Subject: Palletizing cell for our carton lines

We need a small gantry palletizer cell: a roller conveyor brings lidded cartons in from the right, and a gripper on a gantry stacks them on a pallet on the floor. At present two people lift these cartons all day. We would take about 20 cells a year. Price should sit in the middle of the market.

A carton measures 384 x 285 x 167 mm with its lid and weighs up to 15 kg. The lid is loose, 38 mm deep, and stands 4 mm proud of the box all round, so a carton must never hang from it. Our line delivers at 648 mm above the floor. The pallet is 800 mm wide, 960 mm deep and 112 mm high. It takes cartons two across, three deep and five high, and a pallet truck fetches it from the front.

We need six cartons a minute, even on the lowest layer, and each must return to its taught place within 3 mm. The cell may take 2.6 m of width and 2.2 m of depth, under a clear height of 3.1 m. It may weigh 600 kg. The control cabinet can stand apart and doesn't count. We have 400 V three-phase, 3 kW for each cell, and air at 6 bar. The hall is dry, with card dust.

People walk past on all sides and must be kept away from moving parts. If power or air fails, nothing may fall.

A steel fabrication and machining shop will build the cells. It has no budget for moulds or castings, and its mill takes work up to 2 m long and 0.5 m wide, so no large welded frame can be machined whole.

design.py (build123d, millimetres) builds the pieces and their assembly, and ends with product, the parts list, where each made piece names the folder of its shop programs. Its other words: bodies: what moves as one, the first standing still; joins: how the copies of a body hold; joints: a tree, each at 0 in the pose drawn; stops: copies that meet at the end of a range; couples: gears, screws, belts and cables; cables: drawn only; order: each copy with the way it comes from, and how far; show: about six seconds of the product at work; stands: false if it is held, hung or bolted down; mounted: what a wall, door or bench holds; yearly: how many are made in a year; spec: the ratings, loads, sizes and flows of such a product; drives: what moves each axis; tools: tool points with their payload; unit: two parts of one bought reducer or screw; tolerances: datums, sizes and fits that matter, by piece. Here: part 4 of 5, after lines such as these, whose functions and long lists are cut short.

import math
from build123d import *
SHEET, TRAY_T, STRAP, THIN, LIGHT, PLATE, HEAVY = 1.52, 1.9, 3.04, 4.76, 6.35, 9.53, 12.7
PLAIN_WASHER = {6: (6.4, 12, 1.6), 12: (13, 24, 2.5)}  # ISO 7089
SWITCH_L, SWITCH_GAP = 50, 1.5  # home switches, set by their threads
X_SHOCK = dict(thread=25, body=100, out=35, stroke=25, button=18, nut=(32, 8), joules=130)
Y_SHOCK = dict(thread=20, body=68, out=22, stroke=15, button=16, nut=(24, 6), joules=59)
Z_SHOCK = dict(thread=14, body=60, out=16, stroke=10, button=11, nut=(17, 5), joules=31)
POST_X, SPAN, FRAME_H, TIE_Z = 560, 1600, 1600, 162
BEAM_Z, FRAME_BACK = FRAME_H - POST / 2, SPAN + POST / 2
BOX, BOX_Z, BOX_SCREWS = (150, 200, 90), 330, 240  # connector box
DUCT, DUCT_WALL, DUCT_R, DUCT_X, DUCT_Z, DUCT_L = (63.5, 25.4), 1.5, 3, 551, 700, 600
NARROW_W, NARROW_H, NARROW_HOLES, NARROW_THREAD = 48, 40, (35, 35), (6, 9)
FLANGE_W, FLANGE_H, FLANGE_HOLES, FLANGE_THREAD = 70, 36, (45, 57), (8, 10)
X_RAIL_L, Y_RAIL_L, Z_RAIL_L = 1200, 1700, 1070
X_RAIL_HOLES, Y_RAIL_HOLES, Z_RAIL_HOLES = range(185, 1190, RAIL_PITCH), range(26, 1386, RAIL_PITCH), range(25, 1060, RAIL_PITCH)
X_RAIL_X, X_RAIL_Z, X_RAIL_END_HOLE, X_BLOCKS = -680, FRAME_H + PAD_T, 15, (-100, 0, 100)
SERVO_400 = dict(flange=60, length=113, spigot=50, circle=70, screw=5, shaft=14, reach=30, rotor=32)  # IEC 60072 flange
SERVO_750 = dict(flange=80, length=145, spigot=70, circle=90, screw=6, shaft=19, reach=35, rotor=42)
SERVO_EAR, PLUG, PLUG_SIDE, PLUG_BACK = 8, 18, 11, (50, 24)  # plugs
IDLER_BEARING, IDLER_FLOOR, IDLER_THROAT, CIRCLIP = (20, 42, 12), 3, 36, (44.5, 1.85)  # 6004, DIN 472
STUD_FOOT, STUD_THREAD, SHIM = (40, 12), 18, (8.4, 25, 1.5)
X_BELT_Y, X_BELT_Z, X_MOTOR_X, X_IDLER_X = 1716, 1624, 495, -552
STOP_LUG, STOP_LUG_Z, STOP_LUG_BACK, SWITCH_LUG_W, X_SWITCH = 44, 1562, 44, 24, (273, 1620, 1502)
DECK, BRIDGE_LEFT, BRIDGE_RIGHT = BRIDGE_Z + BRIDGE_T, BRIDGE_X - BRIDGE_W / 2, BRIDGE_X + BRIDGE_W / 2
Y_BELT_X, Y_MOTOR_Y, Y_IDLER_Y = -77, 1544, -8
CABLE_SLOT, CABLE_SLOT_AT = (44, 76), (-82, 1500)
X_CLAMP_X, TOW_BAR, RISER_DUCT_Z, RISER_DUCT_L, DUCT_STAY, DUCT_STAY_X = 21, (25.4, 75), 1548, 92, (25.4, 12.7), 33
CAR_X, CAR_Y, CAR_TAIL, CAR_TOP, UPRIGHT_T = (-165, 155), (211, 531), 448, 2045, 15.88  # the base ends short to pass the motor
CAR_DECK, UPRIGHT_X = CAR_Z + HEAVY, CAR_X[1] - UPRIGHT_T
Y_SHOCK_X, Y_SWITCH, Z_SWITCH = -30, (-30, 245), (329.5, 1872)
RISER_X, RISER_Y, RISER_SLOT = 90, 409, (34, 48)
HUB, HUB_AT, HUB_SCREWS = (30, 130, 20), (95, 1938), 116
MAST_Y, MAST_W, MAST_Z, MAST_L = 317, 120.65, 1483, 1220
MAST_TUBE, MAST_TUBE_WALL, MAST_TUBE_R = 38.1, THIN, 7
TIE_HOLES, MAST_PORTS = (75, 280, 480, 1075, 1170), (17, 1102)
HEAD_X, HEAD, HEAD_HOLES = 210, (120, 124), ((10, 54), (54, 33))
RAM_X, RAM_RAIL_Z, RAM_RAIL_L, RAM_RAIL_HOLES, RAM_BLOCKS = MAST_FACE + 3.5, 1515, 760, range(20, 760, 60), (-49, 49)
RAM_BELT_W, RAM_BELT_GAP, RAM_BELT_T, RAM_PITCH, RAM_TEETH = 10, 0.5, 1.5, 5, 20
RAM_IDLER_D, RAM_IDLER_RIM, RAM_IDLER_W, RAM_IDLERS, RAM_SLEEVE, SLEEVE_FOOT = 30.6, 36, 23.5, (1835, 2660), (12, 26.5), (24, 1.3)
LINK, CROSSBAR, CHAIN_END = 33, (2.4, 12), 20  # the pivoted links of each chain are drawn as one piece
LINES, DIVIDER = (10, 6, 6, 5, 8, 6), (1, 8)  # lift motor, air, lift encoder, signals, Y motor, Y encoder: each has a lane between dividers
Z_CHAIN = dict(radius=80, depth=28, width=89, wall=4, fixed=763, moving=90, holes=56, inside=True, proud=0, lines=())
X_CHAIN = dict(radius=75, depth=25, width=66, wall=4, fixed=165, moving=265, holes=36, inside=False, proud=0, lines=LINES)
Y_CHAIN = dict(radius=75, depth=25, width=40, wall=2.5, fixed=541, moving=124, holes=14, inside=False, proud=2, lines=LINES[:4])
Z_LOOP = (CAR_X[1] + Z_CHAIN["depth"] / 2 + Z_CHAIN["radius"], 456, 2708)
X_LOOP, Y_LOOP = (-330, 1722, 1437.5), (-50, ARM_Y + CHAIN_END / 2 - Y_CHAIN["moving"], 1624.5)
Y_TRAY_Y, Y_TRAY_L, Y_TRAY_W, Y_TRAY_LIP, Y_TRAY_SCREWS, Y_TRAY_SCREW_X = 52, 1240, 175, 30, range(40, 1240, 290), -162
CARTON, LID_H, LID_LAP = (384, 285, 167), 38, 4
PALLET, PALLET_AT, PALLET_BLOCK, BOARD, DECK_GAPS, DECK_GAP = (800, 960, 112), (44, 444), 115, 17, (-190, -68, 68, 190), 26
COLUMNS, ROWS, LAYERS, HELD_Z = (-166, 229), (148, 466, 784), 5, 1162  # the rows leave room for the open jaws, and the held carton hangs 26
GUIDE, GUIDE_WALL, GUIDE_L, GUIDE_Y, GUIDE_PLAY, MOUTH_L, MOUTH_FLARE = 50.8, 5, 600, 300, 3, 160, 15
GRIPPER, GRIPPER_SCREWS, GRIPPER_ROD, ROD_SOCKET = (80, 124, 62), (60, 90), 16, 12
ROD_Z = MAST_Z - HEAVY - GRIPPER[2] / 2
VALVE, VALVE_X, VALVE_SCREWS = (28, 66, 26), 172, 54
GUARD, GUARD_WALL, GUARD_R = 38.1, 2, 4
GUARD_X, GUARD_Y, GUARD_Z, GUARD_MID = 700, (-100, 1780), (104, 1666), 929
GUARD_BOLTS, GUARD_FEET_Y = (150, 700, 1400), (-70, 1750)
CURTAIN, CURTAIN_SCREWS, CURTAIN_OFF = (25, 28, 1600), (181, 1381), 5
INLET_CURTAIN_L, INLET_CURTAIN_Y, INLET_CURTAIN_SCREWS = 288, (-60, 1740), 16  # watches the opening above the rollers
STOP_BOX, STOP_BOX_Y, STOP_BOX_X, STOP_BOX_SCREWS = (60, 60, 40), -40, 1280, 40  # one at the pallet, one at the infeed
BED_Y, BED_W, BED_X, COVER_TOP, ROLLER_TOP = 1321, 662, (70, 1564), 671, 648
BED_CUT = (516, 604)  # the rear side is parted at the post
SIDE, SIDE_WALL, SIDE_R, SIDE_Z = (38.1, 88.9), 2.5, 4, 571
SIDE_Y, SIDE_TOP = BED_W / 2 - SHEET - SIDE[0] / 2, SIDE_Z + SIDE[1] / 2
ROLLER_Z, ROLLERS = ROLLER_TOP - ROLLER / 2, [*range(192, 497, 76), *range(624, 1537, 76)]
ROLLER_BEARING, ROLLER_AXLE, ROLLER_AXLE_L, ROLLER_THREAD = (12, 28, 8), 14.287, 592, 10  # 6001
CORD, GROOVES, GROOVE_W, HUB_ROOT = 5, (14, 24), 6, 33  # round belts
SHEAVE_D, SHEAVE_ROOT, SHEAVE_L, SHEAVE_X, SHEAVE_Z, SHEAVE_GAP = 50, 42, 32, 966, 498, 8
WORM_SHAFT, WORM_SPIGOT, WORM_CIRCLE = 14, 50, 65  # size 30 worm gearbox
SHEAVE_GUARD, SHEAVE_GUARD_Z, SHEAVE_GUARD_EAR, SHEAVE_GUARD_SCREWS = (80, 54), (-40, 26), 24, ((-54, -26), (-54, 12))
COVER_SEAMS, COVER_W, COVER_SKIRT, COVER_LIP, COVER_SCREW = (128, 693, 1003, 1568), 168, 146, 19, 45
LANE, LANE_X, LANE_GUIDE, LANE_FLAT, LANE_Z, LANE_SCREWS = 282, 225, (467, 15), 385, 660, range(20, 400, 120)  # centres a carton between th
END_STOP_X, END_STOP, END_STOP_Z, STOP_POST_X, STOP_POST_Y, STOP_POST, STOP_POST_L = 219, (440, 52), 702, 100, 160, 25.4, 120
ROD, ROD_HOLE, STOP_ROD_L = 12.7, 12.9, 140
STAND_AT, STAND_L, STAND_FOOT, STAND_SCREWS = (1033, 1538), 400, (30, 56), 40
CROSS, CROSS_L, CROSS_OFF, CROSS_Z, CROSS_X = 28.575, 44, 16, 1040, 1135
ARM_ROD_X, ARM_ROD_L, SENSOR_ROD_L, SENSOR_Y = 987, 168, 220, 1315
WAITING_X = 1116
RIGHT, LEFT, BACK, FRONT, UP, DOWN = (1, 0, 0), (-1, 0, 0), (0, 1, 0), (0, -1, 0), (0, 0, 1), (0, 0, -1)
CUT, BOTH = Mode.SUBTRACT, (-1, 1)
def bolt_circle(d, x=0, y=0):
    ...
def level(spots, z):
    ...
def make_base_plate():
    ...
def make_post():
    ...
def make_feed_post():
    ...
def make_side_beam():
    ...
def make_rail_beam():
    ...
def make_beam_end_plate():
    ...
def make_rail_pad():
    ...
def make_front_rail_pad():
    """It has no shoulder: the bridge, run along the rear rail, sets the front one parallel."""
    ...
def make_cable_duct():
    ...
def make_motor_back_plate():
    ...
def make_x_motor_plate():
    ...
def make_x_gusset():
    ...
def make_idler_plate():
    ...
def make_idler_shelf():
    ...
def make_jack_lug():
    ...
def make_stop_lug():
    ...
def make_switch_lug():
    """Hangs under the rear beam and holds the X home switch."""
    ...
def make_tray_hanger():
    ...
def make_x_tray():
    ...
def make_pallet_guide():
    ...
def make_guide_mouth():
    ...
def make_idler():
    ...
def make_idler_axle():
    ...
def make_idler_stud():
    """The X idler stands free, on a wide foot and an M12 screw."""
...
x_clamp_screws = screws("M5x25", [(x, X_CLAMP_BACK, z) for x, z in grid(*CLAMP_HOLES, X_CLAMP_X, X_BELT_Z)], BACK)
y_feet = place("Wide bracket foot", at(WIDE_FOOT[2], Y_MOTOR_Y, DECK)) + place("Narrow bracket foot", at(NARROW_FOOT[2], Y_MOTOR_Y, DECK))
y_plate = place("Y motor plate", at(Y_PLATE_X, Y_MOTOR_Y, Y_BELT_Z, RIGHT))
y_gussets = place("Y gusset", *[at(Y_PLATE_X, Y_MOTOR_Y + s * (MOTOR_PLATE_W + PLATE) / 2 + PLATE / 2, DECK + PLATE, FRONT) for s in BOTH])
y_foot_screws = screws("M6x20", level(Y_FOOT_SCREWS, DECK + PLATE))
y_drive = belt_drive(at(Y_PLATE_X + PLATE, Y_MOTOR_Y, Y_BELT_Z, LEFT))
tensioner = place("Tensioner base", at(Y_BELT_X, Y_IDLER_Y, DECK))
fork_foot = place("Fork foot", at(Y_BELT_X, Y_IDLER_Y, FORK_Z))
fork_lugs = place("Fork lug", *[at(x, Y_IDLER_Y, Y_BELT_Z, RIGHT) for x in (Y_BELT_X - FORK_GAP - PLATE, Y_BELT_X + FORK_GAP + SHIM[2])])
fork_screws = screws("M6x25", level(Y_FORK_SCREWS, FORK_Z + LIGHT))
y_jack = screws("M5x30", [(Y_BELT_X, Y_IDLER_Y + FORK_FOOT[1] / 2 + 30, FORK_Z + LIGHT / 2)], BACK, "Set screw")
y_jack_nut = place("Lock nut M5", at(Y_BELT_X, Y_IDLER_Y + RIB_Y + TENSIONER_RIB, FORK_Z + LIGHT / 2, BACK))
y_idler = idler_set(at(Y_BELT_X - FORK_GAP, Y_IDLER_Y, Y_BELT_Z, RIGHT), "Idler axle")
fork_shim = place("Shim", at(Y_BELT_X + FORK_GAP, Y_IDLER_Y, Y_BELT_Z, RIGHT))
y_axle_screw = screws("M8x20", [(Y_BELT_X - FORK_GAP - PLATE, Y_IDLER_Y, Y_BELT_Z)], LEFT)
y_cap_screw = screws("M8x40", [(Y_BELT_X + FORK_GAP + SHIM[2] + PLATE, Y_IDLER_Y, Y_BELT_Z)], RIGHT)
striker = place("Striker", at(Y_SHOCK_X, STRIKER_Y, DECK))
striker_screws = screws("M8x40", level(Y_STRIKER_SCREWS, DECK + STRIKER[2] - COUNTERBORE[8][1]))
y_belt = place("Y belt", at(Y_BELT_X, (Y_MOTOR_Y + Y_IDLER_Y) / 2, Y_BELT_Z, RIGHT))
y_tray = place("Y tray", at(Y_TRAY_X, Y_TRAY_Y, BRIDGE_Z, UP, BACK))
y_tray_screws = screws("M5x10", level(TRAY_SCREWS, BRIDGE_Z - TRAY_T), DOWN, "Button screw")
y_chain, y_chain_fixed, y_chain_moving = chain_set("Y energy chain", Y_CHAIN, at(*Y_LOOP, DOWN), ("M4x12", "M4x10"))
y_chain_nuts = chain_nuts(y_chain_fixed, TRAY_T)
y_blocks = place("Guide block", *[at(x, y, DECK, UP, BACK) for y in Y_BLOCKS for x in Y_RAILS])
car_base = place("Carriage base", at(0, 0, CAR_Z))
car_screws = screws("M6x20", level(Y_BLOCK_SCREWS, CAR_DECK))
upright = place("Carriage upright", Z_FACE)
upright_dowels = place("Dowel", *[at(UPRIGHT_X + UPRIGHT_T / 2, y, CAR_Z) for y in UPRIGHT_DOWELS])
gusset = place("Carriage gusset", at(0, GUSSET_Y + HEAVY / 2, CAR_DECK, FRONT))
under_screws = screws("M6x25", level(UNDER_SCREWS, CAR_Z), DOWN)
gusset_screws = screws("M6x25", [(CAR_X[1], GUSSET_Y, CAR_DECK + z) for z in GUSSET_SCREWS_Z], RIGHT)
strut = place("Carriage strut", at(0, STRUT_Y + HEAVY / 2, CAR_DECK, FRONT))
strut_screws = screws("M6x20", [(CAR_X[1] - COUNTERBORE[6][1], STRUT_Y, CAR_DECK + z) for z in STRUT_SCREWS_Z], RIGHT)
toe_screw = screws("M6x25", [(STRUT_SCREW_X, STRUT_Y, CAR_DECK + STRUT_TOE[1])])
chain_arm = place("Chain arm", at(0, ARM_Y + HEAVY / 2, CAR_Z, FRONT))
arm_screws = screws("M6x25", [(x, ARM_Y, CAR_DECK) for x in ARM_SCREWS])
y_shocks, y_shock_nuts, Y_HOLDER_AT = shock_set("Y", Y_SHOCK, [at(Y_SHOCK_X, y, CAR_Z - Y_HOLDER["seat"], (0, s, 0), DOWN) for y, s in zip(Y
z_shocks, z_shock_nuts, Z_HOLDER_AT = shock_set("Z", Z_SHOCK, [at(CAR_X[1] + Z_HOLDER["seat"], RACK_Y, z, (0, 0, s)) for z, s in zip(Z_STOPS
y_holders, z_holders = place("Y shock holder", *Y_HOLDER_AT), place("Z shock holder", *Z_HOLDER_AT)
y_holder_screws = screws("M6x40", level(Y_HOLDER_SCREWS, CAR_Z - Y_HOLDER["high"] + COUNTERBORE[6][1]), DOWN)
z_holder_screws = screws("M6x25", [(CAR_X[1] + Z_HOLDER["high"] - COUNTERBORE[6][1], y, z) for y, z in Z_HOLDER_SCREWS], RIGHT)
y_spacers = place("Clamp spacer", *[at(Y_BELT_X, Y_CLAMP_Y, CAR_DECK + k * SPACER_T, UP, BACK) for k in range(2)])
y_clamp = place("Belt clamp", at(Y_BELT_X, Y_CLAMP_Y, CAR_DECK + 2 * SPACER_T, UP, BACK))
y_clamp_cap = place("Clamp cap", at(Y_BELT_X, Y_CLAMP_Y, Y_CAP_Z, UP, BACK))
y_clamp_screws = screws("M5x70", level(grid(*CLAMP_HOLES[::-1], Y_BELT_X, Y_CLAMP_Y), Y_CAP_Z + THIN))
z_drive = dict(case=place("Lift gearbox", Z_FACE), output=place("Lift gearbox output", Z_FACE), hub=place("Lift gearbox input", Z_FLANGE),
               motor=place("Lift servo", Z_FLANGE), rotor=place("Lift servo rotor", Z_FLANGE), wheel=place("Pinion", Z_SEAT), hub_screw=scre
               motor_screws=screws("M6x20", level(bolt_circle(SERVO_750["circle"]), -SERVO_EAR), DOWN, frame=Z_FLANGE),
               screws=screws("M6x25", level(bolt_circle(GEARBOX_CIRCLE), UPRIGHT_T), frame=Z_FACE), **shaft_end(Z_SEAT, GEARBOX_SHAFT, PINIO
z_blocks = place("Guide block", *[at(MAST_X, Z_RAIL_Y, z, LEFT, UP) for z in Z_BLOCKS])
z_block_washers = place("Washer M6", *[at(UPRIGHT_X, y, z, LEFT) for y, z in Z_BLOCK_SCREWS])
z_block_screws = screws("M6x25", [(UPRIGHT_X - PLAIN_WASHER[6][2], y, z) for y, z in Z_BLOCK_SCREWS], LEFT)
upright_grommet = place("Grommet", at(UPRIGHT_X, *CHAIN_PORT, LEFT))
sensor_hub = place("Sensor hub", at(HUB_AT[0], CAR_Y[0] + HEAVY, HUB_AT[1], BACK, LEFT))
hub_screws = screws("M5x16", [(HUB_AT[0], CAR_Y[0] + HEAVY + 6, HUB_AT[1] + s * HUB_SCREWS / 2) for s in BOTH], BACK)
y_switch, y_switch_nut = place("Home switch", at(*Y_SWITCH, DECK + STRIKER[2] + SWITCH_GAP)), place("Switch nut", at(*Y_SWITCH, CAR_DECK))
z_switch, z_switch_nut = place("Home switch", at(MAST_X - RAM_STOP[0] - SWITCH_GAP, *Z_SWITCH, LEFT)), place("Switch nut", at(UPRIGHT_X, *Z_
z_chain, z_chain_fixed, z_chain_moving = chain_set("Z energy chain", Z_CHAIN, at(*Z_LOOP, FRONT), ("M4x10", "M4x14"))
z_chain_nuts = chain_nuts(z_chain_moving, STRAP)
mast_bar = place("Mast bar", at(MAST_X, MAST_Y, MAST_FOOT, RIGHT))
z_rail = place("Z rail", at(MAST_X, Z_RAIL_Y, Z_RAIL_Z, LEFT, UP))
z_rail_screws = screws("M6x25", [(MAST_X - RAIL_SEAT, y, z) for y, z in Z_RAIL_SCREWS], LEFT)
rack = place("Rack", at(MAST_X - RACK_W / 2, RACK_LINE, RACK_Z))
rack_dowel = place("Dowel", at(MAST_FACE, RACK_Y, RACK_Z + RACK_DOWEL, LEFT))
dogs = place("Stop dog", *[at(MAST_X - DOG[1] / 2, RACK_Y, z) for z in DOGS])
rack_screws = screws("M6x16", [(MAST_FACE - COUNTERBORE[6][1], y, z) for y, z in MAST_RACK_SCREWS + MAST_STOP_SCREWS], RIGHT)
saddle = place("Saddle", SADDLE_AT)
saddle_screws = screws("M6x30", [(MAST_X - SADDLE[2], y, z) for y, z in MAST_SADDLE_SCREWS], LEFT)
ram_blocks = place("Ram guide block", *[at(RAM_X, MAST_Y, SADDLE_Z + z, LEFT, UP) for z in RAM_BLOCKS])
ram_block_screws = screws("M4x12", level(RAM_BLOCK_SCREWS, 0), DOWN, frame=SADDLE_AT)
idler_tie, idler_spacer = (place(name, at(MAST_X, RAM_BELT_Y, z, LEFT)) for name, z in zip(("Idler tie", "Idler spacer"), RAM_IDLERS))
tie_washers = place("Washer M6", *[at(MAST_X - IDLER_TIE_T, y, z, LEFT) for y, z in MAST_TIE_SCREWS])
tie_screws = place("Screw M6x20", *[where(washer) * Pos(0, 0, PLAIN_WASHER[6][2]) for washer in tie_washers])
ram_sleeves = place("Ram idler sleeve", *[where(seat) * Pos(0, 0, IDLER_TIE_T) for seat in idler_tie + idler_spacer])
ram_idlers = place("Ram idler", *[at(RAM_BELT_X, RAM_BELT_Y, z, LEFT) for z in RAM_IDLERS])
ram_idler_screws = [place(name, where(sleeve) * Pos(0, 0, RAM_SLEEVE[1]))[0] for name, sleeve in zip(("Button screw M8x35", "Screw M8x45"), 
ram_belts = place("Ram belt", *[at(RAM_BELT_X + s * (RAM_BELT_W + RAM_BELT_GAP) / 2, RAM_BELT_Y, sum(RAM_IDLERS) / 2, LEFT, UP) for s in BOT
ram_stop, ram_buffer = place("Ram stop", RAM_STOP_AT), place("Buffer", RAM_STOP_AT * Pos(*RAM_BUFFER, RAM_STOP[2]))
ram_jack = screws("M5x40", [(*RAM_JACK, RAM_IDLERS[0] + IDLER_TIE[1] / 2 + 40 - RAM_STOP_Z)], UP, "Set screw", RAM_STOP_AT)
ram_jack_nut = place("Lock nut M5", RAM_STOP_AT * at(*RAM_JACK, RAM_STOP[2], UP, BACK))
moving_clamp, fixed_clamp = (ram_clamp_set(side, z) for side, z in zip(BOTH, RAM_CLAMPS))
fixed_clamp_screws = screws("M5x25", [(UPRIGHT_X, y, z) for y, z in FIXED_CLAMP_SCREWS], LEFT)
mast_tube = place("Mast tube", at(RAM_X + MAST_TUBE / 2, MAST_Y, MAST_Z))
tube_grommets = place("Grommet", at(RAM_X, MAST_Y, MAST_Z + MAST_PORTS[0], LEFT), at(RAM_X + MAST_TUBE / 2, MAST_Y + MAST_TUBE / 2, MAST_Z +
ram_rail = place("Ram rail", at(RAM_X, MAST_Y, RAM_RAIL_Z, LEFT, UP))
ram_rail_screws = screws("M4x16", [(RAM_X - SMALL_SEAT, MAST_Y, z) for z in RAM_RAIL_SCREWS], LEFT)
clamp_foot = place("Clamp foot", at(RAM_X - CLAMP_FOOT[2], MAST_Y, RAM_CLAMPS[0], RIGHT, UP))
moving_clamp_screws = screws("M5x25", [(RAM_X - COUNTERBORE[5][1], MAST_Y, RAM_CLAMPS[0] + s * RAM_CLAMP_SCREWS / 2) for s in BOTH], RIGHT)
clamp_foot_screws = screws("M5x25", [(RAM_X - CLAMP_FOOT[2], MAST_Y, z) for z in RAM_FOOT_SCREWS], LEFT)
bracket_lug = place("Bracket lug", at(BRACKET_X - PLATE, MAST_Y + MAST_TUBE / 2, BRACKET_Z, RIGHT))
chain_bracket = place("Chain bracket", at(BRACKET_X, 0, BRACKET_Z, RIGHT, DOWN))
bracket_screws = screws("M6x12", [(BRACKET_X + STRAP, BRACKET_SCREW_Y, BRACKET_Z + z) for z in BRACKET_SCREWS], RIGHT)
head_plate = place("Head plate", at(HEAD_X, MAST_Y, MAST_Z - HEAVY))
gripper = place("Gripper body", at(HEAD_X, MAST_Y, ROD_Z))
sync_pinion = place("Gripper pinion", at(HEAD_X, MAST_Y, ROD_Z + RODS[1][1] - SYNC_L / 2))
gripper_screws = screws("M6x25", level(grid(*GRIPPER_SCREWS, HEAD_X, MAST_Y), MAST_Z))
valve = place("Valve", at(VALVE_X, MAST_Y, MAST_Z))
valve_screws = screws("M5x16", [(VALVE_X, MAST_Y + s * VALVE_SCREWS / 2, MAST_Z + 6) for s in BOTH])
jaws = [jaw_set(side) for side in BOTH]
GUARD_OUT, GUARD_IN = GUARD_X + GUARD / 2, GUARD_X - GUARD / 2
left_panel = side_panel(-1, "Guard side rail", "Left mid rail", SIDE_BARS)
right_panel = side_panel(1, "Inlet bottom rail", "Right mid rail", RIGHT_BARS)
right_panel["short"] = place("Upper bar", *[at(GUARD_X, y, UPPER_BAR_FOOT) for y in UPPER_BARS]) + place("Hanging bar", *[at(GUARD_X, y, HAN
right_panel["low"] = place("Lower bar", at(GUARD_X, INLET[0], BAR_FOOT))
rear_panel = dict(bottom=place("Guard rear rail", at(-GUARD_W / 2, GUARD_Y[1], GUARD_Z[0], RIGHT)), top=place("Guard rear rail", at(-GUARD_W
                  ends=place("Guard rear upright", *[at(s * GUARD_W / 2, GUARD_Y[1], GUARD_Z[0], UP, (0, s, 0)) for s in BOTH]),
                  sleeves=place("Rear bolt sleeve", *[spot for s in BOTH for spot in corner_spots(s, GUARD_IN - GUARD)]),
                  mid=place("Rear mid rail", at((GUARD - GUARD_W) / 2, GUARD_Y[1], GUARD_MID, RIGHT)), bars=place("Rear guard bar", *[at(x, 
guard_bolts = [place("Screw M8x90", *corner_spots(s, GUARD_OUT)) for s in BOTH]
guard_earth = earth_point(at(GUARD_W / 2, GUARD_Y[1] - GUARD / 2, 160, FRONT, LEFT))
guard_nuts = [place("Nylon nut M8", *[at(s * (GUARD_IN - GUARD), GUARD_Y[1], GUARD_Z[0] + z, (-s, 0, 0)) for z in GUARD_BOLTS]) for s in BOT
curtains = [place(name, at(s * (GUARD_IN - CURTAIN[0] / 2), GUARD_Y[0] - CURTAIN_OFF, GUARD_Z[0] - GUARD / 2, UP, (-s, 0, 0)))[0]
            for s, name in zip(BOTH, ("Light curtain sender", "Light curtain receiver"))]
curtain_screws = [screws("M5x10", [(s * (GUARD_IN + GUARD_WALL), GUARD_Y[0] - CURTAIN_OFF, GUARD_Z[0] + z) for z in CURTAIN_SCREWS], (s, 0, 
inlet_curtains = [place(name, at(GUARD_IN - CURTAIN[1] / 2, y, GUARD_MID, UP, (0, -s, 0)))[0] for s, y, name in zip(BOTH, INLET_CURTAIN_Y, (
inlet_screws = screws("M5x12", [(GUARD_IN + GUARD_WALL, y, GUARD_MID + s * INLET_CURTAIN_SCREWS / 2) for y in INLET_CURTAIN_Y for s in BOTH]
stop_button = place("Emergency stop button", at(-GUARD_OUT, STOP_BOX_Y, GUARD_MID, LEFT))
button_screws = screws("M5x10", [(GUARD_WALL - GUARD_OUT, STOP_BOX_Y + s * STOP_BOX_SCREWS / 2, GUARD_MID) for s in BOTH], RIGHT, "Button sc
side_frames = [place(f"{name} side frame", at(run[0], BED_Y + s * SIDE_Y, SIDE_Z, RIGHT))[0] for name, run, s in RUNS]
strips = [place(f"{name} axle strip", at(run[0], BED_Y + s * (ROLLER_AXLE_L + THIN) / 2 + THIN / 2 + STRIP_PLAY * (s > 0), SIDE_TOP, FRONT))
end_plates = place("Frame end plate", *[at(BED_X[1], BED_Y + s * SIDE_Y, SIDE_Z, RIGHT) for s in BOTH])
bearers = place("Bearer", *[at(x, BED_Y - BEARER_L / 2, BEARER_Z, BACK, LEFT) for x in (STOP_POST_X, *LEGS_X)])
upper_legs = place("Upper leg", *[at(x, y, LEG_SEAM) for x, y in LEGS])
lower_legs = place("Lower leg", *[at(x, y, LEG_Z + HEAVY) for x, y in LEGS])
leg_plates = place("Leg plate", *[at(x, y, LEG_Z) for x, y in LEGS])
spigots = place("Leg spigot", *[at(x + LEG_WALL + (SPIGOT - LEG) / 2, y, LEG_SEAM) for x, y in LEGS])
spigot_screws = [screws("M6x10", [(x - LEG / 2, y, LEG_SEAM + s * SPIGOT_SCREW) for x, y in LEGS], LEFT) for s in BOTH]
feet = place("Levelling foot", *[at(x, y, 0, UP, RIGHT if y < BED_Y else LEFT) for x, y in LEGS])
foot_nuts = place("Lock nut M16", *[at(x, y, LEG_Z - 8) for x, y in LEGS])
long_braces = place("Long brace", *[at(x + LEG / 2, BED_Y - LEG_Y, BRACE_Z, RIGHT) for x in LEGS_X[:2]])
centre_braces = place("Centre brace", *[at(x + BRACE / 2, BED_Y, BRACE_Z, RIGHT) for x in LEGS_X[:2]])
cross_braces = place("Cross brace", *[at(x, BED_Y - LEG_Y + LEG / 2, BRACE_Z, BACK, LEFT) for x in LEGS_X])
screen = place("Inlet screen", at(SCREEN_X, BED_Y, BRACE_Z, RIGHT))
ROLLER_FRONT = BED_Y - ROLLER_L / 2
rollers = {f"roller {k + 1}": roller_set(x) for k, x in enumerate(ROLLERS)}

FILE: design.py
axle_screws = screws("M6x12", [(x, BED_Y - ROLLER_AXLE_L / 2 - THIN, ROLLER_Z) for x in ROLLERS], FRONT)
SHEAVE_SEAT = at(SHEAVE_X, ROLLER_FRONT + SHEAVE_L, SHEAVE_Z, FRONT)
WORM_FACE = SHEAVE_SEAT * Pos(0, 0, -WORM_SEAT)
gearmotor_plate = place("Gearmotor plate", WORM_FACE)
sheave_guard = place("Sheave guard", WORM_FACE * at(0, 0, LIGHT, UP, FRONT))
sheave_floor = place("Sheave guard floor", WORM_FACE * at(0, SHEAVE_GUARD_Z[0], LIGHT + SHEAVE_GUARD[1] / 2 + SHEET, FRONT))
sheave_guard_screws = screws("M5x10", level(SHEAVE_GUARD_SCREWS, LIGHT + SHEET), UP, "Button screw", WORM_FACE)
feed = dict(case=place("Conveyor gearmotor", WORM_FACE), output=place("Gearmotor shaft", WORM_FACE), wheel=place("Sheave", at(SHEAVE_X, ROLLER_FRONT, SHEAVE_Z, BACK)),
            screws=screws("M6x16", level(bolt_circle(WORM_CIRCLE), LIGHT), frame=WORM_FACE), **shaft_end(SHEAVE_SEAT, WORM_SHAFT, SHEAVE_L))

# The sheave drives the roller on each side of it; from there a round belt leads to each next roller, in alternate grooves.
WHEELS = sorted([(x, ROLLER_Z, name, r["hubs"][0]) for x, (name, r) in zip(ROLLERS, rollers.items())] + [(SHEAVE_X, SHEAVE_Z, "conveyor", feed["wheel"][0])])
ROLLER_GAPS = sorted({b - a for a, b in zip(ROLLERS, ROLLERS[1:])})
DRIVE_SPAN = math.hypot(ROLLER_GAPS[0] / 2, ROLLER_Z - SHEAVE_Z)
round_belts, roller_couples = [], []
for k, pair in enumerate(zip(WHEELS, WHEELS[1:])):
    a, b = pair if pair[0][0] >= SHEAVE_X else pair[::-1]
    kind = "Drive round belt" if a[2] == "conveyor" else "Round belt" if abs(b[0] - a[0]) == ROLLER_GAPS[0] else "Long round belt"
    round_belts += place(kind, at(a[0], ROLLER_FRONT + GROOVES[k % 2], a[1], BACK, (b[0] - a[0], 0, b[1] - a[1])))
    roller_couples.insert(k if a is pair[0] else 0, {"follows": b[2], "drive": a[2], "between": [b[3], a[3]], "belt": round_belts[-1]})

front_covers = [place(name, at(x, BED_Y - BED_W / 2, COVER_TOP))[0] for name, x in zip(("Long cover", "Short cover", "Long cover"), COVER_X)]
rear_covers = [place(name, at(x, BED_BACK, COVER_TOP, UP, LEFT))[0] for name, x in zip(("Notched cover", "Short cover", "Stand cover"), COVER_X)]
cover_screws = [screws("M5x16", [(x, BED_Y + s * BED_W / 2, SIDE_Z) for x in COVER_SCREWS], (0, s, 0), "Button screw") for s in BOTH]
cover_nuts = [place("Rivet nut", *[where(s) * Pos(0, 0, -SHEET) for s in side]) for side in cover_screws]
lane_guides = place("Lane guide", *[at(LANE_X, BED_Y + s * (BED_W / 2 - COVER_W), LANE_Z + s * LANE_GUIDE[1] / 2, (0, 0, -s)) for s in BOTH])
lane_screws = [screws("M5x12", [(LANE_X + x, BED_Y + s * (BED_W / 2 - COVER_W + SHEET), LANE_Z) for x in LANE_SCREWS], (0, s, 0), "Button screw") for s in BOTH]
bed_button = place("Emergency stop button", at(STOP_BOX_X, BED_BACK, SIDE_Z, BACK))
bed_button_screws = screws("M5x12", [(x, BED_BACK - SHEET - SIDE_WALL, SIDE_Z) for x in BED_BUTTON_SCREWS], FRONT, "Button screw")
bed_earth = earth_point(at(BED_CUT[1] + 40, BED_Y + SIDE_Y, SIDE_Z - SIDE[1] / 2, DOWN, RIGHT))
STOP_YS = [BED_Y + s * STOP_POST_Y for s in BOTH]
stop_posts = place("Stop post", *[at(STOP_POST_X, y, STOP_POST_Z) for y in STOP_YS])
stop_rods = place("Stop rod", *[at(END_STOP_X - LIGHT, y, END_STOP_Z, RIGHT) for y in STOP_YS])
end_stop = place("End stop", at(END_STOP_X - LIGHT, BED_Y, END_STOP_Z, RIGHT))
stop_screws = screws("M6x16", [(END_STOP_X, y, END_STOP_Z) for y in STOP_YS], RIGHT, "Countersunk screw")
knobs = place("Clamp knob", *[at(STOP_POST_X, y, END_STOP_Z + ROD / 2) for y in STOP_YS])
photo_eye, eye_nut = place("Photo eye", at(END_STOP_X - 0.5, BED_Y, END_STOP_Z, LEFT)), place("Switch nut", at(END_STOP_X - LIGHT, BED_Y, END_STOP_Z, LEFT))
stand_foot = place("Stand foot", at(*STAND_AT, COVER_TOP))
stand_arm = place("Stand arm", at(STAND_AT[0] - HEAVY / 2, STAND_AT[1], SIDE_TOP, RIGHT))
stand_screws = screws("M5x16", [(STAND_AT[0], STAND_AT[1] + s * STAND_SCREWS / 2, COVER_TOP + LIGHT) for s in BOTH], UP, "Button screw")
stand_rod = place("Stand rod", at(*STAND_AT, COVER_TOP + LIGHT))
ARM_ROD_Y, SENSOR_Z = STAND_AT[1] - CROSS_OFF, CROSS_Z + CROSS_OFF
cross_clamps = place("Cross clamp", at(STAND_AT[0], STAND_AT[1] - CROSS_OFF / 2, CROSS_Z, BACK), at(CROSS_X, ARM_ROD_Y, CROSS_Z + CROSS_OFF / 2))
arm_rod = place("Arm rod", at(ARM_ROD_X, ARM_ROD_Y, CROSS_Z, RIGHT))
sensor_rod = place("Sensor rod", at(CROSS_X, SENSOR_Y + SENSOR_SOCKET, SENSOR_Z, BACK))
carton_sensor = place("Carton sensor", at(CROSS_X, SENSOR_Y, SENSOR_Z))
set_screws = place("Set screw M6x8", *[where(c) * at(0, 0, s * ((CROSS_OFF + ROD) / 2 + 8), (0, 0, s)) for c in cross_clamps for s in BOTH],
                   at(CROSS_X, SENSOR_Y + 46, SENSOR_Z + ROD / 2 + 8))

# pallet and cartons
pallet = place("Pallet", at(*PALLET_AT, 0))
GUIDE_X = [PALLET_AT[0] + s * (PALLET[0] / 2 + GUIDE_PLAY) for s in BOTH]
guides = place("Pallet guide", at(GUIDE_X[0], GUIDE_Y, 0, BACK, LEFT), at(GUIDE_X[1], GUIDE_Y + GUIDE_L, 0, FRONT),
               at(PALLET_AT[0] - GUIDE_L / 2, PALLET_AT[1] + PALLET[1] / 2, 0, RIGHT))
mouths = place("Guide mouth", where(guides[0]) * Rot(0, -MOUTH_FLARE, 0) * Pos(0, 0, -MOUTH_L), where(guides[1]) * Pos(0, 0, GUIDE_L) * Rot(0, MOUTH_FLARE, 0))
stack = [place("Carton", *[at(x, y, PALLET[2] + k * CARTON[2]) for x in COLUMNS for y in ROWS]) for k in range(LAYERS)]
held_carton = place("Carton", at(HEAD_X, MAST_Y, HELD_Z))
PICK_X, DROP = END_STOP_X + CARTON[0] / 2, HELD_Z - PALLET[2] - LAYERS * CARTON[2]
fed_cartons = place("Carton", at(PICK_X, BED_Y, ROLLER_TOP), at(WAITING_X, BED_Y, ROLLER_TOP))


def copies(piece, shape):
    return [spot * shape for spot in AT[piece]]


if __name__ == "__main__":
    assembly = Compound(children=[
        *copies("Base plate", make_base_plate()),  # Base plate
        *copies("Post", make_post()),  # Post
        *copies("Feed post", make_feed_post()),  # Feed post
        *copies("Side beam", make_side_beam()),  # Side beam
        *copies("Rail beam", make_rail_beam()),  # Rail beam
        *copies("Beam end plate", make_beam_end_plate()),  # Beam end plate
        *copies("Front rail pad", make_front_rail_pad()),  # Front rail pad
        *copies("Rail pad", make_rail_pad()),  # Rail pad
        *copies("Cable duct", make_cable_duct()),  # Cable duct
        *copies("Duct grommet", make_duct_grommet()),  # Duct grommet
        *copies("Motor back plate", make_motor_back_plate()),  # Motor back plate
        *copies("X motor plate", make_x_motor_plate()),  # X motor plate
        *copies("X gusset", make_x_gusset()),  # X gusset
        *copies("Idler plate", make_idler_plate()),  # Idler plate
        *copies("Idler shelf", make_idler_shelf()),  # Idler shelf
        *copies("Jack lug", make_jack_lug()),  # Jack lug
        *copies("Stop lug", make_stop_lug()),  # Stop lug
        *copies("Switch lug", make_switch_lug()),  # Switch lug
        *copies("X shock absorber", make_shock(X_SHOCK)),  # X shock absorber
        *copies("Y shock absorber", make_shock(Y_SHOCK)),  # Y shock absorber
        *copies("Z shock absorber", make_shock(Z_SHOCK)),  # Z shock absorber
        *copies("Absorber nut M25", make_nut(X_SHOCK["thread"], *X_SHOCK["nut"])),  # Absorber nut M25
        *copies("Absorber nut M20", make_nut(Y_SHOCK["thread"], *Y_SHOCK["nut"])),  # Absorber nut M20
        *copies("Absorber nut M14", make_nut(Z_SHOCK["thread"], *Z_SHOCK["nut"])),  # Absorber nut M14
        *copies("Buffer", make_buffer()),  # Buffer
        *copies("Home switch", make_switch()),  # Home switch
        *copies("Switch nut", make_nut(8, 13, 4)),  # Switch nut
        *copies("Tray hanger", make_tray_hanger()),  # Tray hanger
        *copies("X tray", make_x_tray()),  # X tray
        *copies("Connector box", make_connector_box()),  # Connector box
        *copies("Rivet nut", make_rivet_nut()),  # Rivet nut
        *copies("Earth stud", make_earth_stud()),  # Earth stud
        *copies("Earth lug", make_earth_lug()),  # Earth lug
        *copies("X rail", make_rail(X_RAIL_L, (X_RAIL_END_HOLE, *X_RAIL_HOLES))),  # X rail
        *copies("Reducer", make_reducer()),  # Reducer
        *copies("Reducer output", make_reducer_output()),  # Reducer output
        *copies("Reducer input", make_input_hub(SERVO_400)),  # Reducer input
        *copies("Travel servo", make_servo(SERVO_400)),  # Travel servo
        *copies("Travel servo rotor", make_servo_rotor(SERVO_400)),  # Travel servo rotor
        *copies("Pulley", make_pulley()),  # Pulley
        *copies("Key 5x5", make_key(5)),  # Key 5x5
        *copies("Shaft washer", make_shaft_washer()),  # Shaft washer
        *copies("Idler axle", make_idler_axle()),  # Idler axle
        *copies("Idler stud", make_idler_stud()),  # Idler stud
        *copies("Shim", make_washer(*SHIM)),  # Shim
        *copies("Idler", make_idler()),  # Idler
        *copies("Circlip", make_circlip()),  # Circlip
        *copies("Idler bearing inner ring", make_ring(IDLER_BEARING, False)),  # Idler bearing inner ring
        *copies("Idler bearing outer ring", make_ring(IDLER_BEARING, True)),  # Idler bearing outer ring
        *copies("Idler cap", make_idler_cap()),  # Idler cap
        *copies("X belt", make_belt(X_MOTOR_X - X_IDLER_X)),  # X belt
        *copies("X energy chain", make_chain(X_CHAIN)),  # X energy chain
        *copies("Flange guide block", make_guide_block(FLANGE_W, FLANGE_H, FLANGE_HOLES, FLANGE_THREAD)),  # Flange guide block
        *copies("Bridge plate", make_bridge_plate()),  # Bridge plate
        *copies("Y rail", make_rail(Y_RAIL_L, Y_RAIL_HOLES)),  # Y rail
        *copies("Drag plate", make_drag_plate()),  # Drag plate
        *copies("Tow bar", make_tow_bar()),  # Tow bar
        *copies("Duct stay", make_duct_stay()),  # Duct stay
        *copies("Riser duct", make_riser_duct()),  # Riser duct
        *copies("Striker", make_striker()),  # Striker
        *copies("Clamp spacer", make_clamp_spacer()),  # Clamp spacer
        *copies("Belt clamp", make_belt_clamp()),  # Belt clamp
        *copies("Wide bracket foot", make_wide_bracket_foot()),  # Wide bracket foot
        *copies("Narrow bracket foot", make_narrow_bracket_foot()),  # Narrow bracket foot
        *copies("Y motor plate", make_y_motor_plate()),  # Y motor plate
        *copies("Y gusset", make_y_gusset()),  # Y gusset
        *copies("Tensioner base", make_tensioner_base()),  # Tensioner base
        *copies("Fork foot", make_fork_foot()),  # Fork foot

        *copies("Fork lug", make_fork_lug()),  # Fork lug
        *copies("Y belt", make_belt(Y_MOTOR_Y - Y_IDLER_Y)),  # Y belt
        *copies("Y tray", make_y_tray()),  # Y tray
        *copies("Y energy chain", make_chain(Y_CHAIN)),  # Y energy chain
        *copies("Guide block", make_guide_block(NARROW_W, NARROW_H, NARROW_HOLES, NARROW_THREAD)),  # Guide block
        *copies("Carriage base", make_carriage_base()),  # Carriage base
        *copies("Carriage upright", make_carriage_upright()),  # Carriage upright
        *copies("Dowel", make_dowel()),  # Dowel
        *copies("Carriage gusset", make_carriage_gusset()),  # Carriage gusset
        *copies("Carriage strut", make_carriage_strut()),  # Carriage strut
        *copies("Chain arm", make_chain_arm()),  # Chain arm
        *copies("Y shock holder", make_y_shock_holder()),  # Y shock holder
        *copies("Z shock holder", make_z_shock_holder()),  # Z shock holder
        *copies("Clamp cap", make_clamp_cap()),  # Clamp cap
        *copies("Lift gearbox", make_gearbox()),  # Lift gearbox
        *copies("Lift gearbox output", make_gearbox_output()),  # Lift gearbox output
        *copies("Lift gearbox input", make_input_hub(SERVO_750)),  # Lift gearbox input
        *copies("Lift servo", make_servo(SERVO_750)),  # Lift servo
        *copies("Lift servo rotor", make_servo_rotor(SERVO_750)),  # Lift servo rotor
        *copies("Pinion", make_pinion()),  # Pinion
        *copies("Key 6x6", make_key(6)),  # Key 6x6
        *copies("Sensor hub", make_sensor_hub()),  # Sensor hub
        *copies("Grommet", make_grommet()),  # Grommet
        *copies("Z energy chain", make_chain(Z_CHAIN)),  # Z energy chain
        *copies("Mast bar", make_mast_bar()),  # Mast bar
        *copies("Mast tube", make_mast_tube()),  # Mast tube
        *copies("Z rail", make_rail(Z_RAIL_L, Z_RAIL_HOLES)),  # Z rail
        *copies("Rack", make_rack()),  # Rack
        *copies("Stop dog", make_stop_dog()),  # Stop dog
        *copies("Saddle", make_saddle()),  # Saddle
        *copies("Ram guide block", make_ram_block()),  # Ram guide block
        *copies("Idler tie", make_idler_tie()),  # Idler tie
        *copies("Idler spacer", make_idler_spacer()),  # Idler spacer
        *copies("Ram stop", make_ram_stop()),  # Ram stop
        *copies("Ram idler sleeve", make_ram_idler_sleeve()),  # Ram idler sleeve
        *copies("Ram idler", make_ram_idler()),  # Ram idler
        *copies("Ram belt", make_belt(RAM_IDLERS[1] - RAM_IDLERS[0], RAM_IDLER_D, RAM_BELT_W, RAM_BELT_T)),  # Ram belt
        *copies("Ram belt clamp", make_ram_belt_clamp()),  # Ram belt clamp
        *copies("Ram clamp cap", make_ram_clamp_cap()),  # Ram clamp cap
        *copies("Ram rail", make_ram_rail()),  # Ram rail
        *copies("Clamp foot", make_clamp_foot()),  # Clamp foot
        *copies("Bracket lug", make_bracket_lug()),  # Bracket lug
        *copies("Chain bracket", make_chain_bracket()),  # Chain bracket
        *copies("Head plate", make_head_plate()),  # Head plate
        *copies("Gripper body", make_gripper_body()),  # Gripper body
        *copies("Gripper pinion", make_gripper_pinion()),  # Gripper pinion
        *copies("Valve", make_valve()),  # Valve
        *copies("Gripper piston rod", make_gripper_rod(True)),  # Gripper piston rod
        *copies("Gripper guide rod", make_gripper_rod(False)),  # Gripper guide rod
        *copies("Finger", make_finger()),  # Finger
        *copies("Jaw spacer", make_jaw_spacer()),  # Jaw spacer
        *copies("Jaw", make_jaw()),  # Jaw
        *copies("Jaw pad", make_jaw_pad()),  # Jaw pad
        *copies("Guard side rail", make_guard_side_rail()),  # Guard side rail
        *copies("Guard front upright", make_guard_front_upright()),  # Guard front upright
        *copies("Guard corner upright", make_guard_corner_upright()),  # Guard corner upright
        *copies("Left mid rail", make_left_mid_rail()),  # Left mid rail
        *copies("Guard bar", make_guard_bar()),  # Guard bar
        *copies("Bolt sleeve", make_bolt_sleeve()),  # Bolt sleeve
        *copies("Rear bolt sleeve", make_bolt_sleeve()),  # Rear bolt sleeve
        *copies("Guard leg", make_guard_leg()),  # Guard leg
        *copies("Guard shoe", make_guard_shoe()),  # Guard shoe
        *copies("Guard sole", make_guard_sole()),  # Guard sole
        *copies("Inlet bottom rail", make_inlet_bottom_rail()),  # Inlet bottom rail
        *copies("Right mid rail", make_right_mid_rail()),  # Right mid rail
        *copies("Upper bar", make_upper_bar()),  # Upper bar
        *copies("Hanging bar", make_hanging_bar()),  # Hanging bar
        *copies("Lower bar", make_lower_bar()),  # Lower bar
        *copies("Guard rear rail", make_guard_rear_rail()),  # Guard rear rail
        *copies("Guard rear upright", make_guard_rear_upright()),  # Guard rear upright
        *copies("Rear mid rail", make_rear_mid_rail()),  # Rear mid rail
        *copies("Rear guard bar", make_guard_bar()),  # Rear guard bar
        *copies("Light curtain sender", make_light_curtain()),  # Light curtain sender
        *copies("Light curtain receiver", make_light_curtain()),  # Light curtain receiver
        *copies("Inlet curtain sender", make_inlet_curtain()),  # Inlet curtain sender
        *copies("Inlet curtain receiver", make_inlet_curtain()),  # Inlet curtain receiver
        *copies("Emergency stop button", make_stop_button()),  # Emergency stop button
        *copies("Front side frame", make_front_side_frame()),  # Front side frame
        *copies("Inner side frame", make_inner_side_frame()),  # Inner side frame
        *copies("Outer side frame", make_outer_side_frame()),  # Outer side frame
        *copies("Front axle strip", make_front_axle_strip()),  # Front axle strip
        *copies("Inner axle strip", make_inner_axle_strip()),  # Inner axle strip
        *copies("Outer axle strip", make_outer_axle_strip()),  # Outer axle strip
        *copies("Frame end plate", make_frame_end_plate()),  # Frame end plate
        *copies("Bearer", make_bearer()),  # Bearer
        *copies("Upper leg", make_upper_leg()),  # Upper leg
        *copies("Lower leg", make_lower_leg()),  # Lower leg
        *copies("Leg plate", make_leg_plate()),  # Leg plate
        *copies("Leg spigot", make_leg_spigot()),  # Leg spigot
        *copies("Levelling foot", make_levelling_foot()),  # Levelling foot
        *copies("Lock nut M16", make_nut(16, 24, 8)),  # Lock nut M16
        *copies("Long brace", make_long_brace()),  # Long brace
        *copies("Centre brace", make_centre_brace()),  # Centre brace
        *copies("Cross brace", make_cross_brace()),  # Cross brace
        *copies("Inlet screen", make_inlet_screen()),  # Inlet screen
        *copies("Roller tube", make_roller_tube()),  # Roller tube
        *copies("Drive hub", make_drive_hub()),  # Drive hub
        *copies("Plain hub", make_plain_hub()),  # Plain hub
        *copies("Roller bearing outer ring", make_ring(ROLLER_BEARING, True)),  # Roller bearing outer ring
        *copies("Roller bearing inner ring", make_ring(ROLLER_BEARING, False)),  # Roller bearing inner ring
        *copies("Roller axle", make_roller_axle()),  # Roller axle
        *copies("Roller spacer", make_roller_spacer()),  # Roller spacer
        *copies("Gearmotor plate", make_gearmotor_plate()),  # Gearmotor plate
        *copies("Conveyor gearmotor", make_gearmotor()),  # Conveyor gearmotor
        *copies("Gearmotor shaft", make_gearmotor_shaft()),  # Gearmotor shaft
        *copies("Sheave", make_sheave()),  # Sheave
        *copies("Sheave guard", make_sheave_guard()),  # Sheave guard
        *copies("Sheave guard floor", make_sheave_guard_floor()),  # Sheave guard floor
        *copies("Round belt", make_round_belt(ROLLER_GAPS[0])),  # Round belt
        *copies("Long round belt", make_round_belt(ROLLER_GAPS[1])),  # Long round belt
        *copies("Drive round belt", make_round_belt(DRIVE_SPAN, SHEAVE_ROOT)),  # Drive round belt
        *copies("Long cover", make_long_cover()),  # Long cover
        *copies("Short cover", make_short_cover()),  # Short cover
        *copies("Notched cover", make_notched_cover()),  # Notched cover
        *copies("Stand cover", make_stand_cover()),  # Stand cover
        *copies("Lane guide", make_lane_guide()),  # Lane guide
        *copies("Stand arm", make_stand_arm()),  # Stand arm
        *copies("Stop post", make_stop_post()),  # Stop post
        *copies("Stop rod", make_stop_rod()),  # Stop rod
        *copies("End stop", make_end_stop()),  # End stop
        *copies("Countersunk screw M6x16", make_countersunk_screw()),  # Countersunk screw M6x16
        *copies("Clamp knob", make_knob()),  # Clamp knob
        *copies("Photo eye", make_switch()),  # Photo eye
        *copies("Stand foot", make_stand_foot()),  # Stand foot
        *copies("Stand rod", make_stand_rod()),  # Stand rod
        *copies("Cross clamp", make_cross_clamp()),  # Cross clamp
        *copies("Arm rod", make_arm_rod()),  # Arm rod
        *copies("Sensor rod", make_sensor_rod()),  # Sensor rod
        *copies("Carton sensor", make_carton_sensor()),  # Carton sensor
        *copies("Set screw M6x8", make_set_screw(6, 8)),  # Set screw M6x8
        *copies("Pallet", make_pallet()),  # Pallet
        *copies("Pallet guide", make_pallet_guide()),  # Pallet guide
        *copies("Guide mouth", make_guide_mouth()),  # Guide mouth
        *copies("Carton", make_carton()),  # Carton
        *copies("Lock nut M5", make_nut(5, 8, 2.7)),  # Lock nut M5
        *copies("Nut M6", make_nut(6, 10, 5.2)),  # Nut M6
        *copies("Nylon nut M4", make_nylon_nut(4, 7, 3.2, 5)),  # Nylon nut M4
        *copies("Nylon nut M8", make_nylon_nut(8, 13, 6.8, 9.2)),  # Nylon nut M8
        *copies("Washer M6", make_washer(*PLAIN_WASHER[6])),  # Washer M6
        *copies("Washer M12", make_washer(*PLAIN_WASHER[12])),  # Washer M12
        *copies("Button screw M4x10", make_button_screw(4, 10)),  # Button screw M4x10
        *copies("Button screw M4x12", make_button_screw(4, 12)),  # Button screw M4x12
        *copies("Button screw M4x14", make_button_screw(4, 14)),  # Button screw M4x14
        *copies("Button screw M5x10", make_button_screw(5, 10)),  # Button screw M5x10
        *copies("Button screw M5x12", make_button_screw(5, 12)),  # Button screw M5x12
        *copies("Button screw M5x16", make_button_screw(5, 16)),  # Button screw M5x16
        *copies("Button screw M8x35", make_button_screw(8, 35)),  # Button screw M8x35
        *copies("Screw M4x12", make_screw(4, 12)),  # Screw M4x12
        *copies("Screw M4x16", make_screw(4, 16)),  # Screw M4x16
        *copies("Screw M5x16", make_screw(5, 16)),  # Screw M5x16
        *copies("Screw M5x20", make_screw(5, 20)),  # Screw M5x20
        *copies("Screw M5x25", make_screw(5, 25)),  # Screw M5x25
        *copies("Set screw M5x30", make_set_screw(5, 30)),  # Set screw M5x30
        *copies("Set screw M5x40", make_set_screw(5, 40)),  # Set screw M5x40
        *copies("Screw M5x70", make_screw(5, 70)),  # Screw M5x70
        *copies("Screw M6x10", make_screw(6, 10)),  # Screw M6x10
        *copies("Screw M6x12", make_screw(6, 12)),  # Screw M6x12
        *copies("Screw M6x16", make_screw(6, 16)),  # Screw M6x16
        *copies("Screw M6x20", make_screw(6, 20)),  # Screw M6x20
        *copies("Screw M6x25", make_screw(6, 25)),  # Screw M6x25
        *copies("Screw M6x30", make_screw(6, 30)),  # Screw M6x30
        *copies("Screw M6x40", make_screw(6, 40)),  # Screw M6x40
        *copies("Screw M6x55", make_screw(6, 55)),  # Screw M6x55
        *copies("Screw M8x20", make_screw(8, 20)),  # Screw M8x20
        *copies("Screw M8x30", make_screw(8, 30)),  # Screw M8x30
        *copies("Screw M8x35", make_screw(8, 35)),  # Screw M8x35
        *copies("Screw M8x40", make_screw(8, 40)),  # Screw M8x40
        *copies("Screw M8x45", make_screw(8, 45)),  # Screw M8x45
        *copies("Screw M8x90", make_screw(8, 90)),  # Screw M8x90
        *copies("Screw M12x25", make_screw(12, 25)),  # Screw M12x25
        *copies("Screw M12x30", make_screw(12, 30)),  # Screw M12x30
    ])

# ================================================================ cables
LIFT_POWER, HOSE, ENCODER, SIGNAL, POWER = zip(LINES, ("black rubber", "dark grey plastic", "black rubber", "dark grey rubber", "black rubber"))
EARTH = (4, "green plastic")
RISERS = ((-23.5, -4.5), (-25.5, 5), (-18.5, 6), (-15, -1), (17, 0), (25.5, 0))  # in the riser duct, on both sides of the Y rail above it


def on(body, *points):
    return [(body, point) for point in points]


def cable(kind, way):
    """A cable along a line of corners (x, y, z and, if it is set, the bend's radius), bent round each of them."""
    d, finish = kind
    points = [Vector(p[:3]) for _, p in way]
    runs = [(b - a).normalized() for a, b in zip(points, points[1:])]
    through = [(way[0][0], points[0], runs[0])]
    for (body, corner), p, before, after in zip(way[1:], points[1:], runs, runs[1:]):
        back = (corner[3] if corner[3:] else 3.2 * d) * math.tan(math.radians(before.get_angle(after)) / 2)
        for spot, run in ((p - before * back, before), (p + after * back, after)):
            if (spot - through[-1][1]).length > 1:
                through.append((body, spot, run))
    through.append((way[-1][0], points[-1], runs[-1]))
    return {"d": d, "finish": finish, "through": [[body, list(p), list(run)] for body, p, run in through]}


def plug(drive, servo, k, way):
    """The mouth of a servo's power (0) or encoder (1) plug that looks toward `way`."""
    return tuple((where(drive["motor"][0]) * Pos(servo_plugs(servo)[k])).position + Vector(way) * PLUG / 2)


def gland(k, top=True):
    x, y = (TOP_GLANDS if top else LOW_GLANDS)[k]
    return POST_X + x, FRAME_BACK + y, BOX_Z + (BOX[1] / 2 + SOCKET_H) * (1 if top else -1)


def up_the_post(k, z):
    x, y = (DUCT_X + 9 * (k - 2.5), FRAME_BACK + 8) if k < 6 else (DUCT_X + 12 * (k - 7), FRAME_BACK + 18)
    return on("frame", gland(k), (*gland(k)[:2], 460), (x, y, 520), (x, y, z))


def to_bridge(k):
    """From the connector box through lane k of the X chain, and up the riser duct."""
    lane, high, r = X_LOOP[1] + sum(lanes(X_CHAIN)[k]) / 2, 1440 - 11 * k, X_CHAIN["radius"]
    low, top, turn, rise = X_LOOP[2] - r, X_LOOP[2] + r, X_LOOP[0] - r, (X_CLAMP_X + RISERS[k][0], X_BELT_Y + RISERS[k][1])
    return (up_the_post(k, high) + on("frame", (410, FRAME_BACK + 8, high), (230, lane, low), (turn, lane, low, r))
            + on("bridge", (turn, lane, top, r), (DRAG_END + CHAIN_END, lane, top), (*rise, top), (*rise, DECK + 8)))


def to_y_motor(k):
    way, (x, y, z) = to_bridge(4 + k), plug(y_drive, SERVO_400, k, BACK)
    return way[:-1] + on("bridge", (*way[-1][1][:2], DECK + 20), (x, y + 25, z), (x, y, z))


def to_carriage(k):
    """On over the bridge's end, down its slot, through lane k of the Y chain and up beside the lift gearbox."""
    way, r, lane, y = to_bridge(k), Y_CHAIN["radius"], Y_LOOP[2] + sum(lanes(Y_CHAIN)[k]) / 2, RISER_Y + 10 * (k - 1.5)
    x, slot, turn = CABLE_SLOT_AT[0] + 10 * (k - 1.5), CABLE_SLOT_AT[1], Y_LOOP[1] - r
    return (way + on("bridge", (x, SPAN + 45, DECK + 8), (x, slot + 20, DECK + 8), (x, slot - 30, lane),
                     (Y_LOOP[0] - r, Y_TRAY_Y + Y_TRAY_L + 40, lane), (Y_LOOP[0] - r, turn, lane, r))
            + on("carriage", (Y_LOOP[0] + r, turn, lane, r), (Y_LOOP[0] + r, y, lane), (RISER_X, y, lane), (RISER_X, y, CAR_DECK + 16), (RISER_X - 69, y, CAR_DECK + 16)))


def onward(way, z, *points):
    return way + on("carriage", (*way[-1][1][:2], z), *points)


def hub_port(k, out=0):
    return HUB_AT[0], CAR_Y[0] + HEAVY + HUB[2] + SOCKET_H + out, HUB_AT[1] + HUB_PORTS[k]


def to_valve(side):
    """Through the upright into the Z chain, into the mast's tube and down to the valve."""
    y, r, x = CHAIN_PORT[0] + 5 * side, Z_CHAIN["radius"], RAM_X + MAST_TUBE / 2 + 0.5 + 4 * side
    inlet, outlet = MAST_Z + MAST_PORTS[1] + 2, MAST_Z + MAST_PORTS[0] - 4 * side
    return (on("carriage", (UPRIGHT_X - 30, y, CHAIN_PORT[1] - 2), (Z_LOOP[0] - r, y, CHAIN_PORT[1] - 2), (Z_LOOP[0] - r, y, Z_LOOP[2] + r, r))
            + on("ram", (Z_LOOP[0] + r, y, Z_LOOP[2] + r, r), (Z_LOOP[0] + r, y, inlet), (x, y, inlet), (x, MAST_Y, inlet), (x, MAST_Y, outlet), (VALVE_X + VALVE[0] / 2, MAST_Y, outlet)))


def to_gripper(y):
    x, z = VALVE_X - VALVE[0] / 2, MAST_Z + 14
    return on("ram", (x, y, z), (x - 24, y, z), (x - 24, y, ROD_Z + 10), (HEAD_X - GRIPPER[0] / 2, y, ROD_Z + 10))


def from_below(k, z, *points):
    return on("frame", gland(k, False), (*gland(k, False)[:2], z), *points)


def to_curtain(k, side):
    x, z = side * (GUARD_IN - 6), GUARD_Z[0] - 8
    return from_below(k, z, (gland(k, False)[0], GUARD_Y[1] - 25, z), (x, GUARD_Y[1] - 25, z), (x, GUARD_Y[0] - CURTAIN_OFF + CURTAIN[1] / 2, z))


def to_earth(k, point, *through):
    lug = where(point["lug"][0])
    return on("frame", gland(k, False), *through, *[tuple((lug * Pos(LUG_L + out, 0, LUG_T)).position) for out in (20, 0)])


X_PLUGS, Z_PLUGS = [plug(x_drive, SERVO_400, k, DOWN) for k in range(2)], [plug(z_drive, SERVO_750, k, BACK) for k in range(2)]
X_SWITCH_END, Y_SWITCH_END, Z_SWITCH_END, EYE_END = (tuple((where(c[0]) * Pos(0, 0, SWITCH_L)).position) for c in (x_switch, y_switch, z_switch, photo_eye))
WORM_END = tuple((WORM_FACE * Pos(WORM_LEAD)).position)
INLET_ENDS = [tuple((where(c) * Pos(0, 0, GUARD / 2 - INLET_CURTAIN_L)).position) for c in inlet_curtains]
CABLES = [
    *[cable(kind, up_the_post(6 + k, 1370 - 12 * k) + on("frame", (*X_PLUGS[k][:2], 1370 - 12 * k), X_PLUGS[k])) for k, kind in enumerate((POWER, ENCODER))],
    *[cable(kind, to_y_motor(k)) for k, kind in enumerate((POWER, ENCODER))],
    *[cable(kind, to_carriage(2 * k) + on("carriage", (Z_PLUGS[k][0] - 4, 330, Z_PLUGS[k][2]), Z_PLUGS[k])) for k, kind in enumerate((LIFT_POWER, ENCODER))],
    cable(SIGNAL, onward(to_carriage(3), 1860, hub_port(0, 40), hub_port(0))),
    cable(HOSE, onward(to_carriage(1), 1880, (70, CHAIN_PORT[0] + 5, 1960)) + to_valve(1)),
    cable(SIGNAL, on("carriage", hub_port(3), hub_port(3, 30), (80, CHAIN_PORT[0] - 30, CHAIN_PORT[1] - 2)) + to_valve(-1)),
    *[cable((4, "dark grey plastic"), to_gripper(MAST_Y + y)) for y in (-14, 0, 14)],
    cable(SIGNAL, up_the_post(8, 1470) + on("frame", (420, FRAME_BACK + 18, 1470), *[(X_SWITCH[0] + x, X_SWITCH_END[1] - 20, X_SWITCH[2]) for x in (60, 0)], X_SWITCH_END)),
    cable(SIGNAL, on("carriage", hub_port(1), hub_port(1, 30), (50, *hub_port(1, 30)[1:]), (*Y_SWITCH, 1860), Y_SWITCH_END)),
    cable(SIGNAL, on("carriage", hub_port(2), hub_port(2, 30), (80, *Z_SWITCH_END[1:]), Z_SWITCH_END)),
    cable(SIGNAL, to_curtain(1, -1)),
    cable(SIGNAL, to_curtain(4, 1)),
    cable(SIGNAL, from_below(2, 70, (gland(2, False)[0], GUARD_Y[1] + 4, 70), (-GUARD_OUT - 8, GUARD_Y[1] + 4, 70), (-GUARD_OUT - 8, STOP_BOX_Y, 70), (-GUARD_OUT - 8, STOP_BOX_Y, GUARD_MID - STOP_BOX[1] / 2))),
    cable(POWER, from_below(3, 180, (660, gland(3, False)[1] - 20, 180), (660, 1640, 470), (660, 1400, 470), (WORM_END[0], 1400, WORM_END[2]), WORM_END)),
    cable(SIGNAL, from_below(0, 195, (440, 1630, 195), (440, 1600, 500), (440, BED_Y, 500), (148, BED_Y, 500), (148, BED_Y, END_STOP_Z), EYE_END)),
    cable(SIGNAL, from_below(5, 198, *[(652, 1725, z) for z in (198, 440)], (672, BED_BACK + 8, 600), (STAND_AT[0] - 110, BED_BACK + 8, 600), (STAND_AT[0] - 110, BED_BACK + 8, COVER_TOP + 8),
                             *[(STAND_AT[0] - 7, STAND_AT[1] + 10.5, z) for z in (COVER_TOP + 10, CROSS_Z - 20)], (CROSS_X - 19, ARM_ROD_Y + 9.5, CROSS_Z - 12),
                             (CROSS_X - 19, ARM_ROD_Y - 25, CROSS_Z - 12), *[(CROSS_X - 15, SENSOR_Y + y, SENSOR_Z - 6) for y in (140, 22)])),
    cable(EARTH, to_earth(6, frame_earth, (*gland(6, False)[:2], 195))),
    cable(EARTH, to_earth(7, guard_earth, (*gland(7, False)[:2], 160))),
    cable(EARTH, to_earth(8, bed_earth, (*gland(8, False)[:2], 205), (686, gland(8, False)[1], 205), (686, BED_Y + SIDE_Y, 460))),
    cable(SIGNAL, from_below(10, 135, (*INLET_ENDS[1][:2], 135), INLET_ENDS[1])),
    cable(SIGNAL, on("frame", (INLET_ENDS[0][0], GUARD_Y[0] - CURTAIN_OFF + CURTAIN[1] / 2, 600), (*INLET_ENDS[0][:2], 600), INLET_ENDS[0])),
    cable(SIGNAL, from_below(9, 145, (546, BED_BACK + 4, 145), *[(648, BED_BACK + 4, z) for z in (145, 505)], (STOP_BOX_X, BED_BACK + 20, 505), (STOP_BOX_X, BED_BACK + 20, SIDE_Z - STOP_BOX[1] / 2))),
]


# ================================================================ bodies, joins and order
def parts(unit, *keys):
    return [copy for key in keys or unit for copy in unit[key]]


def fixed_parts(drive):
    return parts(drive, "case", "motor", "motor_screws", "screws")


def turning_parts(drive):
    return parts(drive, "output", "key", "wheel", "washer", "end_screw")


def each(some, others, how):
    return [[a, b, how] for a in some for b in others]


def paired(some, others, how):
    return [[a, b, how] for a, b in zip(some, others)]


def panel_welds(panel):
    rails = parts(panel, "bottom", "top")
    welds = each(panel["ends"], rails + panel["mid"], "weld") + each(panel["bars"], rails, "weld")
    welds += each(panel["sleeves"][-len(GUARD_BOLTS):], panel["ends"][1:], "weld") + each(panel["sleeves"][:-len(GUARD_BOLTS)], panel["ends"][:1], "weld")
    if "legs" in panel:
        welds += each(panel["legs"], panel["bottom"], "weld") + paired(panel["legs"] + panel["soles"], panel["shoes"] * 2, "weld")
    return welds


def put(copies, way=None, travel=100):
    """A step; with no way given, all come along the first one's Z."""
    return {"put": copies, "from": list(way or (round(v, 6) for v in where(copies[0]).z_axis.direction)), "travel": travel}


def group(name, *steps):
    return {"group": name, "steps": list(steps)}


def back(copies):
    return tuple(round(-v, 6) for v in where(copies[0]).z_axis.direction)


def gearmotor_group(name, drive):
    return group(name, {"put": parts(drive, "case", "output", "hub")}, put(parts(drive, "motor", "rotor"), back(drive["motor"])), put(drive["motor_screws"], travel=160),
                 put(drive["hub_screw"]), put(drive["key"], tuple(where(drive["key"][0]).x_axis.direction), 60))


def wheel_steps(drive):
    return [put(drive[key], travel=60) for key in ("screws", "wheel", "washer", "end_screw")]


def idler_group(name, idler):
    wheel = group(f"{name} wheel", {"put": idler["wheel"]}, *[put(list(rings)) for rings in zip(idler["inner"], idler["outer"])], put(idler["clip"]))
    return [wheel, group(name, {"put": [f"@{name} wheel"]}, put(idler["axle"], back(idler["axle"])), put(idler["cap"], back(idler["cap"])))]
